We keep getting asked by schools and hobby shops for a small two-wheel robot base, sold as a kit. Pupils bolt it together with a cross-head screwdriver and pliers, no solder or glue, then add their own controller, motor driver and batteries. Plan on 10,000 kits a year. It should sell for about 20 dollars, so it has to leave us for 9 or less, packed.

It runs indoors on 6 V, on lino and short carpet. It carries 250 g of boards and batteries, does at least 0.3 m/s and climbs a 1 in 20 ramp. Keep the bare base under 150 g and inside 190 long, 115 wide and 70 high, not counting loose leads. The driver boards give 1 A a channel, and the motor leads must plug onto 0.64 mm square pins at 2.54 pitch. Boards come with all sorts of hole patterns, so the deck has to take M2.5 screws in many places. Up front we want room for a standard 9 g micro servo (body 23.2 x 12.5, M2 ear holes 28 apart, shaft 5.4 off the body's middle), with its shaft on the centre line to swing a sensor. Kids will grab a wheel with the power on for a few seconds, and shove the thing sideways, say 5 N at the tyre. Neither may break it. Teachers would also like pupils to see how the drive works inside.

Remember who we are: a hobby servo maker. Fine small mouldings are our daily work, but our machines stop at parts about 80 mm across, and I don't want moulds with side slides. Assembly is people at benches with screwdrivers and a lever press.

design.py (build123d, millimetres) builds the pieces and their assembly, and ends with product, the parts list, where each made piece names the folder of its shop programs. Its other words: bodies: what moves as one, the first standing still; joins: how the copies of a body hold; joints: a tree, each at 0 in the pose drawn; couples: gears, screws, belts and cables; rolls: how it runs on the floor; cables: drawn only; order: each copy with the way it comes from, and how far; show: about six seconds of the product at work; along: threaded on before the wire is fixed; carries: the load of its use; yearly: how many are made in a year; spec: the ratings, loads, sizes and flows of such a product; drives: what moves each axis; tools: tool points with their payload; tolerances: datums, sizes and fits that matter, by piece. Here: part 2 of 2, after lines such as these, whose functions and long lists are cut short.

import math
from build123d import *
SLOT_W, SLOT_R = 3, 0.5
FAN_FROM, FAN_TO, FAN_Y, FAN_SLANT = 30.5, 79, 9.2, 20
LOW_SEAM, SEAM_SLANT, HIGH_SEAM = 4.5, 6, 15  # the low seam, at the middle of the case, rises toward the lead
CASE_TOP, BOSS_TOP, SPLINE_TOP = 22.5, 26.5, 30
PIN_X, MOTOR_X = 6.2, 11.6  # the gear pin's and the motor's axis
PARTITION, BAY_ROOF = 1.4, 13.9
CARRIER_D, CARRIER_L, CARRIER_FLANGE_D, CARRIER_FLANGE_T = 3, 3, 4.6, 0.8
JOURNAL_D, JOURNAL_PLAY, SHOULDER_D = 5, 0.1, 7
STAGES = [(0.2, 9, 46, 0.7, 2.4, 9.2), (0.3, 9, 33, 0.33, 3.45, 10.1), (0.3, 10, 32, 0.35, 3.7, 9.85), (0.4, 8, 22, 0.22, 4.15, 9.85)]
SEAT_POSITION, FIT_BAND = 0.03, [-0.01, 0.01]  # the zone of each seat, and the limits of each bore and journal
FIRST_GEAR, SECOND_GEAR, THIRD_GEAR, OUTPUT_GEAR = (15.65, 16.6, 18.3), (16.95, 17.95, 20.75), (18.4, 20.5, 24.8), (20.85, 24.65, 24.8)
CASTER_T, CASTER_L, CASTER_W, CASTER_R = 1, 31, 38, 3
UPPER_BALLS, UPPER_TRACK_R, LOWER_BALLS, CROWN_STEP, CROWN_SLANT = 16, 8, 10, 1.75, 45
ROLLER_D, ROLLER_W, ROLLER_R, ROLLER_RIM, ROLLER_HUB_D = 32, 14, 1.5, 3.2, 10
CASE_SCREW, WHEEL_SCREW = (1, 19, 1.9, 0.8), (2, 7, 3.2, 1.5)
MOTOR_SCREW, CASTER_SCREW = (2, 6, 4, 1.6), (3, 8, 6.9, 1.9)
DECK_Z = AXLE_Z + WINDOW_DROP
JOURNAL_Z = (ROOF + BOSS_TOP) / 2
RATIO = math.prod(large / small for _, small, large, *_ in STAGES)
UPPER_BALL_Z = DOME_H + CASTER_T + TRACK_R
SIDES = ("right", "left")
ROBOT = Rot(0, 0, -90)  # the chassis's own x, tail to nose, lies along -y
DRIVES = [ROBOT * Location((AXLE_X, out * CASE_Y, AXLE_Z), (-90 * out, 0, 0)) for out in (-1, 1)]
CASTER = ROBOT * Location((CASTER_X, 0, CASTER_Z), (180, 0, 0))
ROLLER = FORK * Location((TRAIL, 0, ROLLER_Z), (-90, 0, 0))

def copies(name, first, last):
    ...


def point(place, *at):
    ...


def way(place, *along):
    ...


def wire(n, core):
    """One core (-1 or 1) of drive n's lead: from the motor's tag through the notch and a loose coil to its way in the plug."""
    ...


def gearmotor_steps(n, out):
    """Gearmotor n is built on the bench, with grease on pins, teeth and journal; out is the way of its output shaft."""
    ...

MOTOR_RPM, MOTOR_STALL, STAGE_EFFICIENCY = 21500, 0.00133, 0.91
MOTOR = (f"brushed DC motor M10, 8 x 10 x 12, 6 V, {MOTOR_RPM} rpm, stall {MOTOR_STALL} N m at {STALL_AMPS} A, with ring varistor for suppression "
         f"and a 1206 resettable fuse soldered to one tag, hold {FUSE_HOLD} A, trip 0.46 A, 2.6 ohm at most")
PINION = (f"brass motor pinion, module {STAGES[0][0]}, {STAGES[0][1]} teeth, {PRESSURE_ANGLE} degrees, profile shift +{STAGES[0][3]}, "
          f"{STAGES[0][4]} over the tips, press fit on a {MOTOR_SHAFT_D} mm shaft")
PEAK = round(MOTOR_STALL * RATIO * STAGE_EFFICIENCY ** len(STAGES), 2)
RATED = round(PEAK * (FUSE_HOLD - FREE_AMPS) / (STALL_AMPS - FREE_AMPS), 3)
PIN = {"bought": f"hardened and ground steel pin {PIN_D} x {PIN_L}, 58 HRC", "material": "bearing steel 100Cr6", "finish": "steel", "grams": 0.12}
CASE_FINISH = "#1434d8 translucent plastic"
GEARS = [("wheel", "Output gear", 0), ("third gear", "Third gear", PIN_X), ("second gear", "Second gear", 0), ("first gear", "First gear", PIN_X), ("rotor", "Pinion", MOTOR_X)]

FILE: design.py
CASTER_UNIT = f"swivel castor, top plate {CASTER_W} x {CASTER_L}, {ROLLER_D} x {ROLLER_W} polypropylene wheel, two ball races, black"
CASTER_STEEL = {"bought": CASTER_UNIT, "material": "steel", "finish": "black paint"}
CASTER_COPIES = ["Caster plate-1", "King rivet-1", "Retaining cup-1", "Caster fork-1", "Caster axle-1", "Caster wheel-1", *copies("Ball", 1, UPPER_BALLS + LOWER_BALLS)]
PAYLOAD_KG = 0.25

product = {
    "name": "Two-wheel robot chassis kit",
    "yearly": 10000,
    "pieces": {
        "Chassis": {"folder": "chassis", "material": "aluminium 5052-H32", "finish": "#e0303a anodised"},
        "Middle case": {"folder": "middle_case", "material": "ABS", "finish": CASE_FINISH},
        "Top cover": {"folder": "top_cover", "material": "ABS", "finish": CASE_FINISH},
        "Bottom cover": {"folder": "bottom_cover", "material": "ABS", "finish": CASE_FINISH},
        "Shaft carrier": {"folder": "shaft_carrier", "material": "acetal (POM)", "finish": "black plastic"},
        "First gear": {"folder": "first_gear", "material": "PA6", "finish": "white plastic"},
        "Second gear": {"folder": "second_gear", "material": "acetal (POM)", "finish": "white plastic"},
        "Third gear": {"folder": "third_gear", "material": "PA6-GF30", "finish": "white plastic"},
        "Output gear": {"folder": "output_gear", "material": "acetal (POM)", "finish": "white plastic"},
        "Wheel": {"folder": "wheel", "material": "ABS", "finish": "black plastic"},
        "Tyre": {"folder": "tyre", "material": "silicone", "finish": "black rubber"},
        "Caster plate": {**CASTER_STEEL, "grams": 9.3},
        "Caster fork": {**CASTER_STEEL, "grams": 9.8},
        "Retaining cup": {**CASTER_STEEL, "grams": 1.2},
        "King rivet": {**CASTER_STEEL, "finish": "blackened steel", "grams": 1.1},
        "Caster axle": {**CASTER_STEEL, "finish": "blackened steel", "grams": 2.2},
        "Ball": {**CASTER_STEEL, "finish": "chrome", "grams": 0.064},
        "Caster wheel": {"bought": CASTER_UNIT, "material": "PP", "finish": "black plastic", "grams": 5.9},
        "Motor can": {"bought": MOTOR, "material": "steel", "finish": "zinc steel", "grams": 3.9},
        "Motor rotor": {"bought": MOTOR, "material": "steel", "finish": "steel", "grams": 0.09},
        "Pinion": {"bought": PINION, "material": "brass", "finish": "brass", "grams": 0.03},
        "Gear pin": PIN,
        "Output pin": PIN,
        "Case screw": {"bought": f"TAPPING {CASE_SCREW[0]}x{CASE_SCREW[1]}"},
        "Wheel screw": {"bought": f"washer head tapping screw for plastics {WHEEL_SCREW[0]} x {WHEEL_SCREW[1]}, cross recess", "material": "steel", "finish": "zinc steel", "grams": 0.25,
                        "threads": [{"male": True, "d": WHEEL_SCREW[0], "pitch": -0.8, "from": [0, 0, 0], "to": [0, 0, -WHEEL_SCREW[1]]}]},
        "Motor screw": {"bought": f"ISO7045 M{MOTOR_SCREW[0]}x{MOTOR_SCREW[1]}"},
        "Motor nut": {"bought": "ISO4032 M2"},
        "Caster screw": {"bought": "truss head screw M3 x 8, cross recess, JIS B 1111", "material": "steel", "finish": "zinc steel", "grams": 0.75,
                         "threads": [{"male": True, "d": 3, "pitch": 0.5, "from": [0, 0, 0], "to": [0, 0, -8]}]},
        "Caster nut": {"bought": "ISO4032 M3"},
        "Plug": {"bought": "two-way crimp socket plug, 2.54 mm pitch, 3 A", "material": "PA6", "finish": "black plastic", "grams": 0.3},
    },
    "bodies": {
        "chassis": ["Chassis-1"],
        **{f"{side} wheel": [f"{piece}-{n}" for piece in ("Output gear", "Output pin", "Wheel", "Tyre", "Wheel screw")] for n, side in enumerate(SIDES, 1)},
        **{f"{side} {body}": [f"{piece}-{n}"] for n, side in enumerate(SIDES, 1) for body, piece, _ in GEARS[1:4]},
        **{f"{side} rotor": [f"Motor rotor-{n}", f"Pinion-{n}"] for n, side in enumerate(SIDES, 1)},
        "caster fork": ["Caster fork-1", "Caster axle-1"],
        "caster wheel": ["Caster wheel-1"],
    },
    "joins": [
        *[[f"Pinion-{n}", f"Motor rotor-{n}", "press"] for n in (1, 2)],
        # These fits only take out play: both pins, the carrier and the motor are shut in between floors and covers.
        *[[f"{piece}-{n}", f"Middle case-{n}", "press"] for n in (1, 2) for piece in ("Motor can", "Gear pin", "Shaft carrier")],
        *[[f"Output gear-{n}", f"Output pin-{n}", "press"] for n in (1, 2)],
        *[[f"Tyre-{n}", f"Wheel-{n}", "press"] for n in (1, 2)],  # the tyre is stretched over the ridge and grips by its own tension
    ],
    "joints": [
        *[{"name": f"{side} {body}", "type": "hinge", "on": "chassis", "moves": f"{side} {body}", "at": point(drive, x, 0, CASE_TOP), "axis": [1, 0, 0]}
          for side, drive in zip(SIDES, DRIVES) for body, _, x in GEARS],
        {"name": "caster swivel", "type": "hinge", "on": "chassis", "moves": "caster fork", "at": point(CASTER, 0, 0, UPPER_BALL_Z), "axis": [0, 0, 1]},
        {"name": "caster wheel", "type": "hinge", "on": "caster fork", "moves": "caster wheel", "at": point(ROLLER, 0, 0, 0), "axis": way(ROLLER, 0, 0, -1)},
    ],
    "couples": [{"follows": f"{side} {fast[0]}", "drive": f"{side} {slow[0]}", "ratio": -large / small, "between": [f"{fast[1]}-{n}", f"{slow[1]}-{n}"]}
                for n, side in enumerate(SIDES, 1) for slow, fast, (_, small, large, *_) in zip(GEARS, GEARS[1:], reversed(STAGES))],
    # Peak is the motor's stall, rated what its fuse holds. On the floor the tyres slip before rated. With a wheel held at stall and the whole load on
    # one tooth's tip, the teeth see 55 MPa at most in acetal (it yields at 65), 83 in PA6-GF30 (110, damp) and 38 in PA6 (45, damp).
    "drives": [{"joint": f"{side} wheel", "by": [f"Motor can-{n}", f"Motor rotor-{n}"], "rated": RATED, "peak": PEAK, "speed": round(6 * MOTOR_RPM / RATIO), "brake": False}
               for n, side in enumerate(SIDES, 1)],
    "rolls": {"along": [0, -1, 0], "wheels": [["right wheel", "Tyre-1"], ["left wheel", "Tyre-2"], ["caster wheel", "Caster wheel-1"]]},
    "tools": [{"on": "Chassis-1", "at": point(ROBOT, (FAN_FROM + FAN_TO) / 2, SLOT_W / 2, DECK_Z), "payload_kg": PAYLOAD_KG}],
    # Supply: the kit has no battery, controller, encoder, brake or stop button. Each motor is a rail of its own, fed at its plug from
    # one channel of the user's H-bridge: 4.5 to 6 V, 0.06 A free, under 0.65 A stalled, through a red and a black 26 AWG core (2 A).
    # The red core starts at the motor's own resettable fuse.
    # Switch and current limit belong to the user's supply. Plug-1 feeds the right motor, Plug-2 the left.
    # Equal polarity spins the robot, as the motors face opposite ways.
    "cables": [wire(n, core) for n in (0, 1) for core in (1, -1)],
    "order": [
        {"put": ["Chassis-1"]},
        *[step for n, out in ((1, -1), (2, 1)) for step in (
            {"group": f"gearmotor {n}", "steps": gearmotor_steps(n, out)},
            {"put": [f"@gearmotor {n}"], "path": [[-13 * out, 0, 0], [0, 0, -30]]},
            {"put": copies("Motor screw", 2 * n - 1, 2 * n), "from": [out, 0, 0], "travel": 12},
            {"put": copies("Motor nut", 2 * n - 1, 2 * n), "path": [[-4 * out, 0, 0], [0, 0, -20]]})],
        {"put": CASTER_COPIES, "from": [0, 0, -1], "travel": 30},
        {"put": copies("Caster screw", 1, 2), "from": [0, 0, 1], "travel": 12},
        {"put": copies("Caster nut", 1, 2), "from": [0, 0, -1], "travel": 45},
        *[step for n, out in ((1, -1), (2, 1)) for step in (
            {"group": f"wheel {n}", "steps": [{"put": [f"Wheel-{n}"]}, {"put": [f"Tyre-{n}"], "from": [out, 0, 0], "travel": 12}]},
            {"put": [f"@wheel {n}"], "from": [out, 0, 0], "travel": 12},
            {"put": [f"Wheel screw-{n}"], "from": [out, 0, 0], "travel": 12})],
        # Each plug comes crimped on its lead, which is soldered to the motor before the bottom cover closes; here the plugs come last
        {"put": copies("Plug", 1, 2), "from": [0, 1, 0], "travel": 15},
    ],
    "show": [{"move": {"roll": -150}, "seconds": 1.5}, {"move": {"caster swivel": 180}, "seconds": 1}, {"move": {"roll": 200}, "seconds": 2.5}],
    "carries": [{"on": ["Chassis-1"], "newtons": round(9.81 * PAYLOAD_KG, 1)}],
    # The seats of middle case and top cover set the centres of all four stages. These bands are a micro-gear moulder's, closer than usual
    # moulding: the pins of each piece's seats stand in one half of its mould, and are corrected after first shots.
    "tolerances": {
        "Middle case": {"features": [{"at": [x, 0, z], "position": SEAT_POSITION, "size": FIT_BAND} for x, z in ((0, BAY_ROOF), (PIN_X, BAY_ROOF), (MOTOR_X, HIGH_SEAM))]},
        "Top cover": {"features": [{"at": [x, 0, JOURNAL_Z], "position": SEAT_POSITION, "size": FIT_BAND} for x in (0, PIN_X)]},
        "Shaft carrier": {"features": [{"at": [r, 0, -CARRIER_L / 2], "size": FIT_BAND} for r in (0, CARRIER_D / 2)]},
        "Output gear": {"features": [{"at": at, "size": FIT_BAND} for at in ([0, 0, 1], [(JOURNAL_D - JOURNAL_PLAY) / 2, 0, JOURNAL_Z - OUTPUT_GEAR[0]])]},
        **{piece: {"features": [{"at": [0, 0, 1], "size": FIT_BAND}]} for piece in ("First gear", "Second gear", "Third gear")},
    },
    "spec": {"grams": 125, "volts": 6},
}
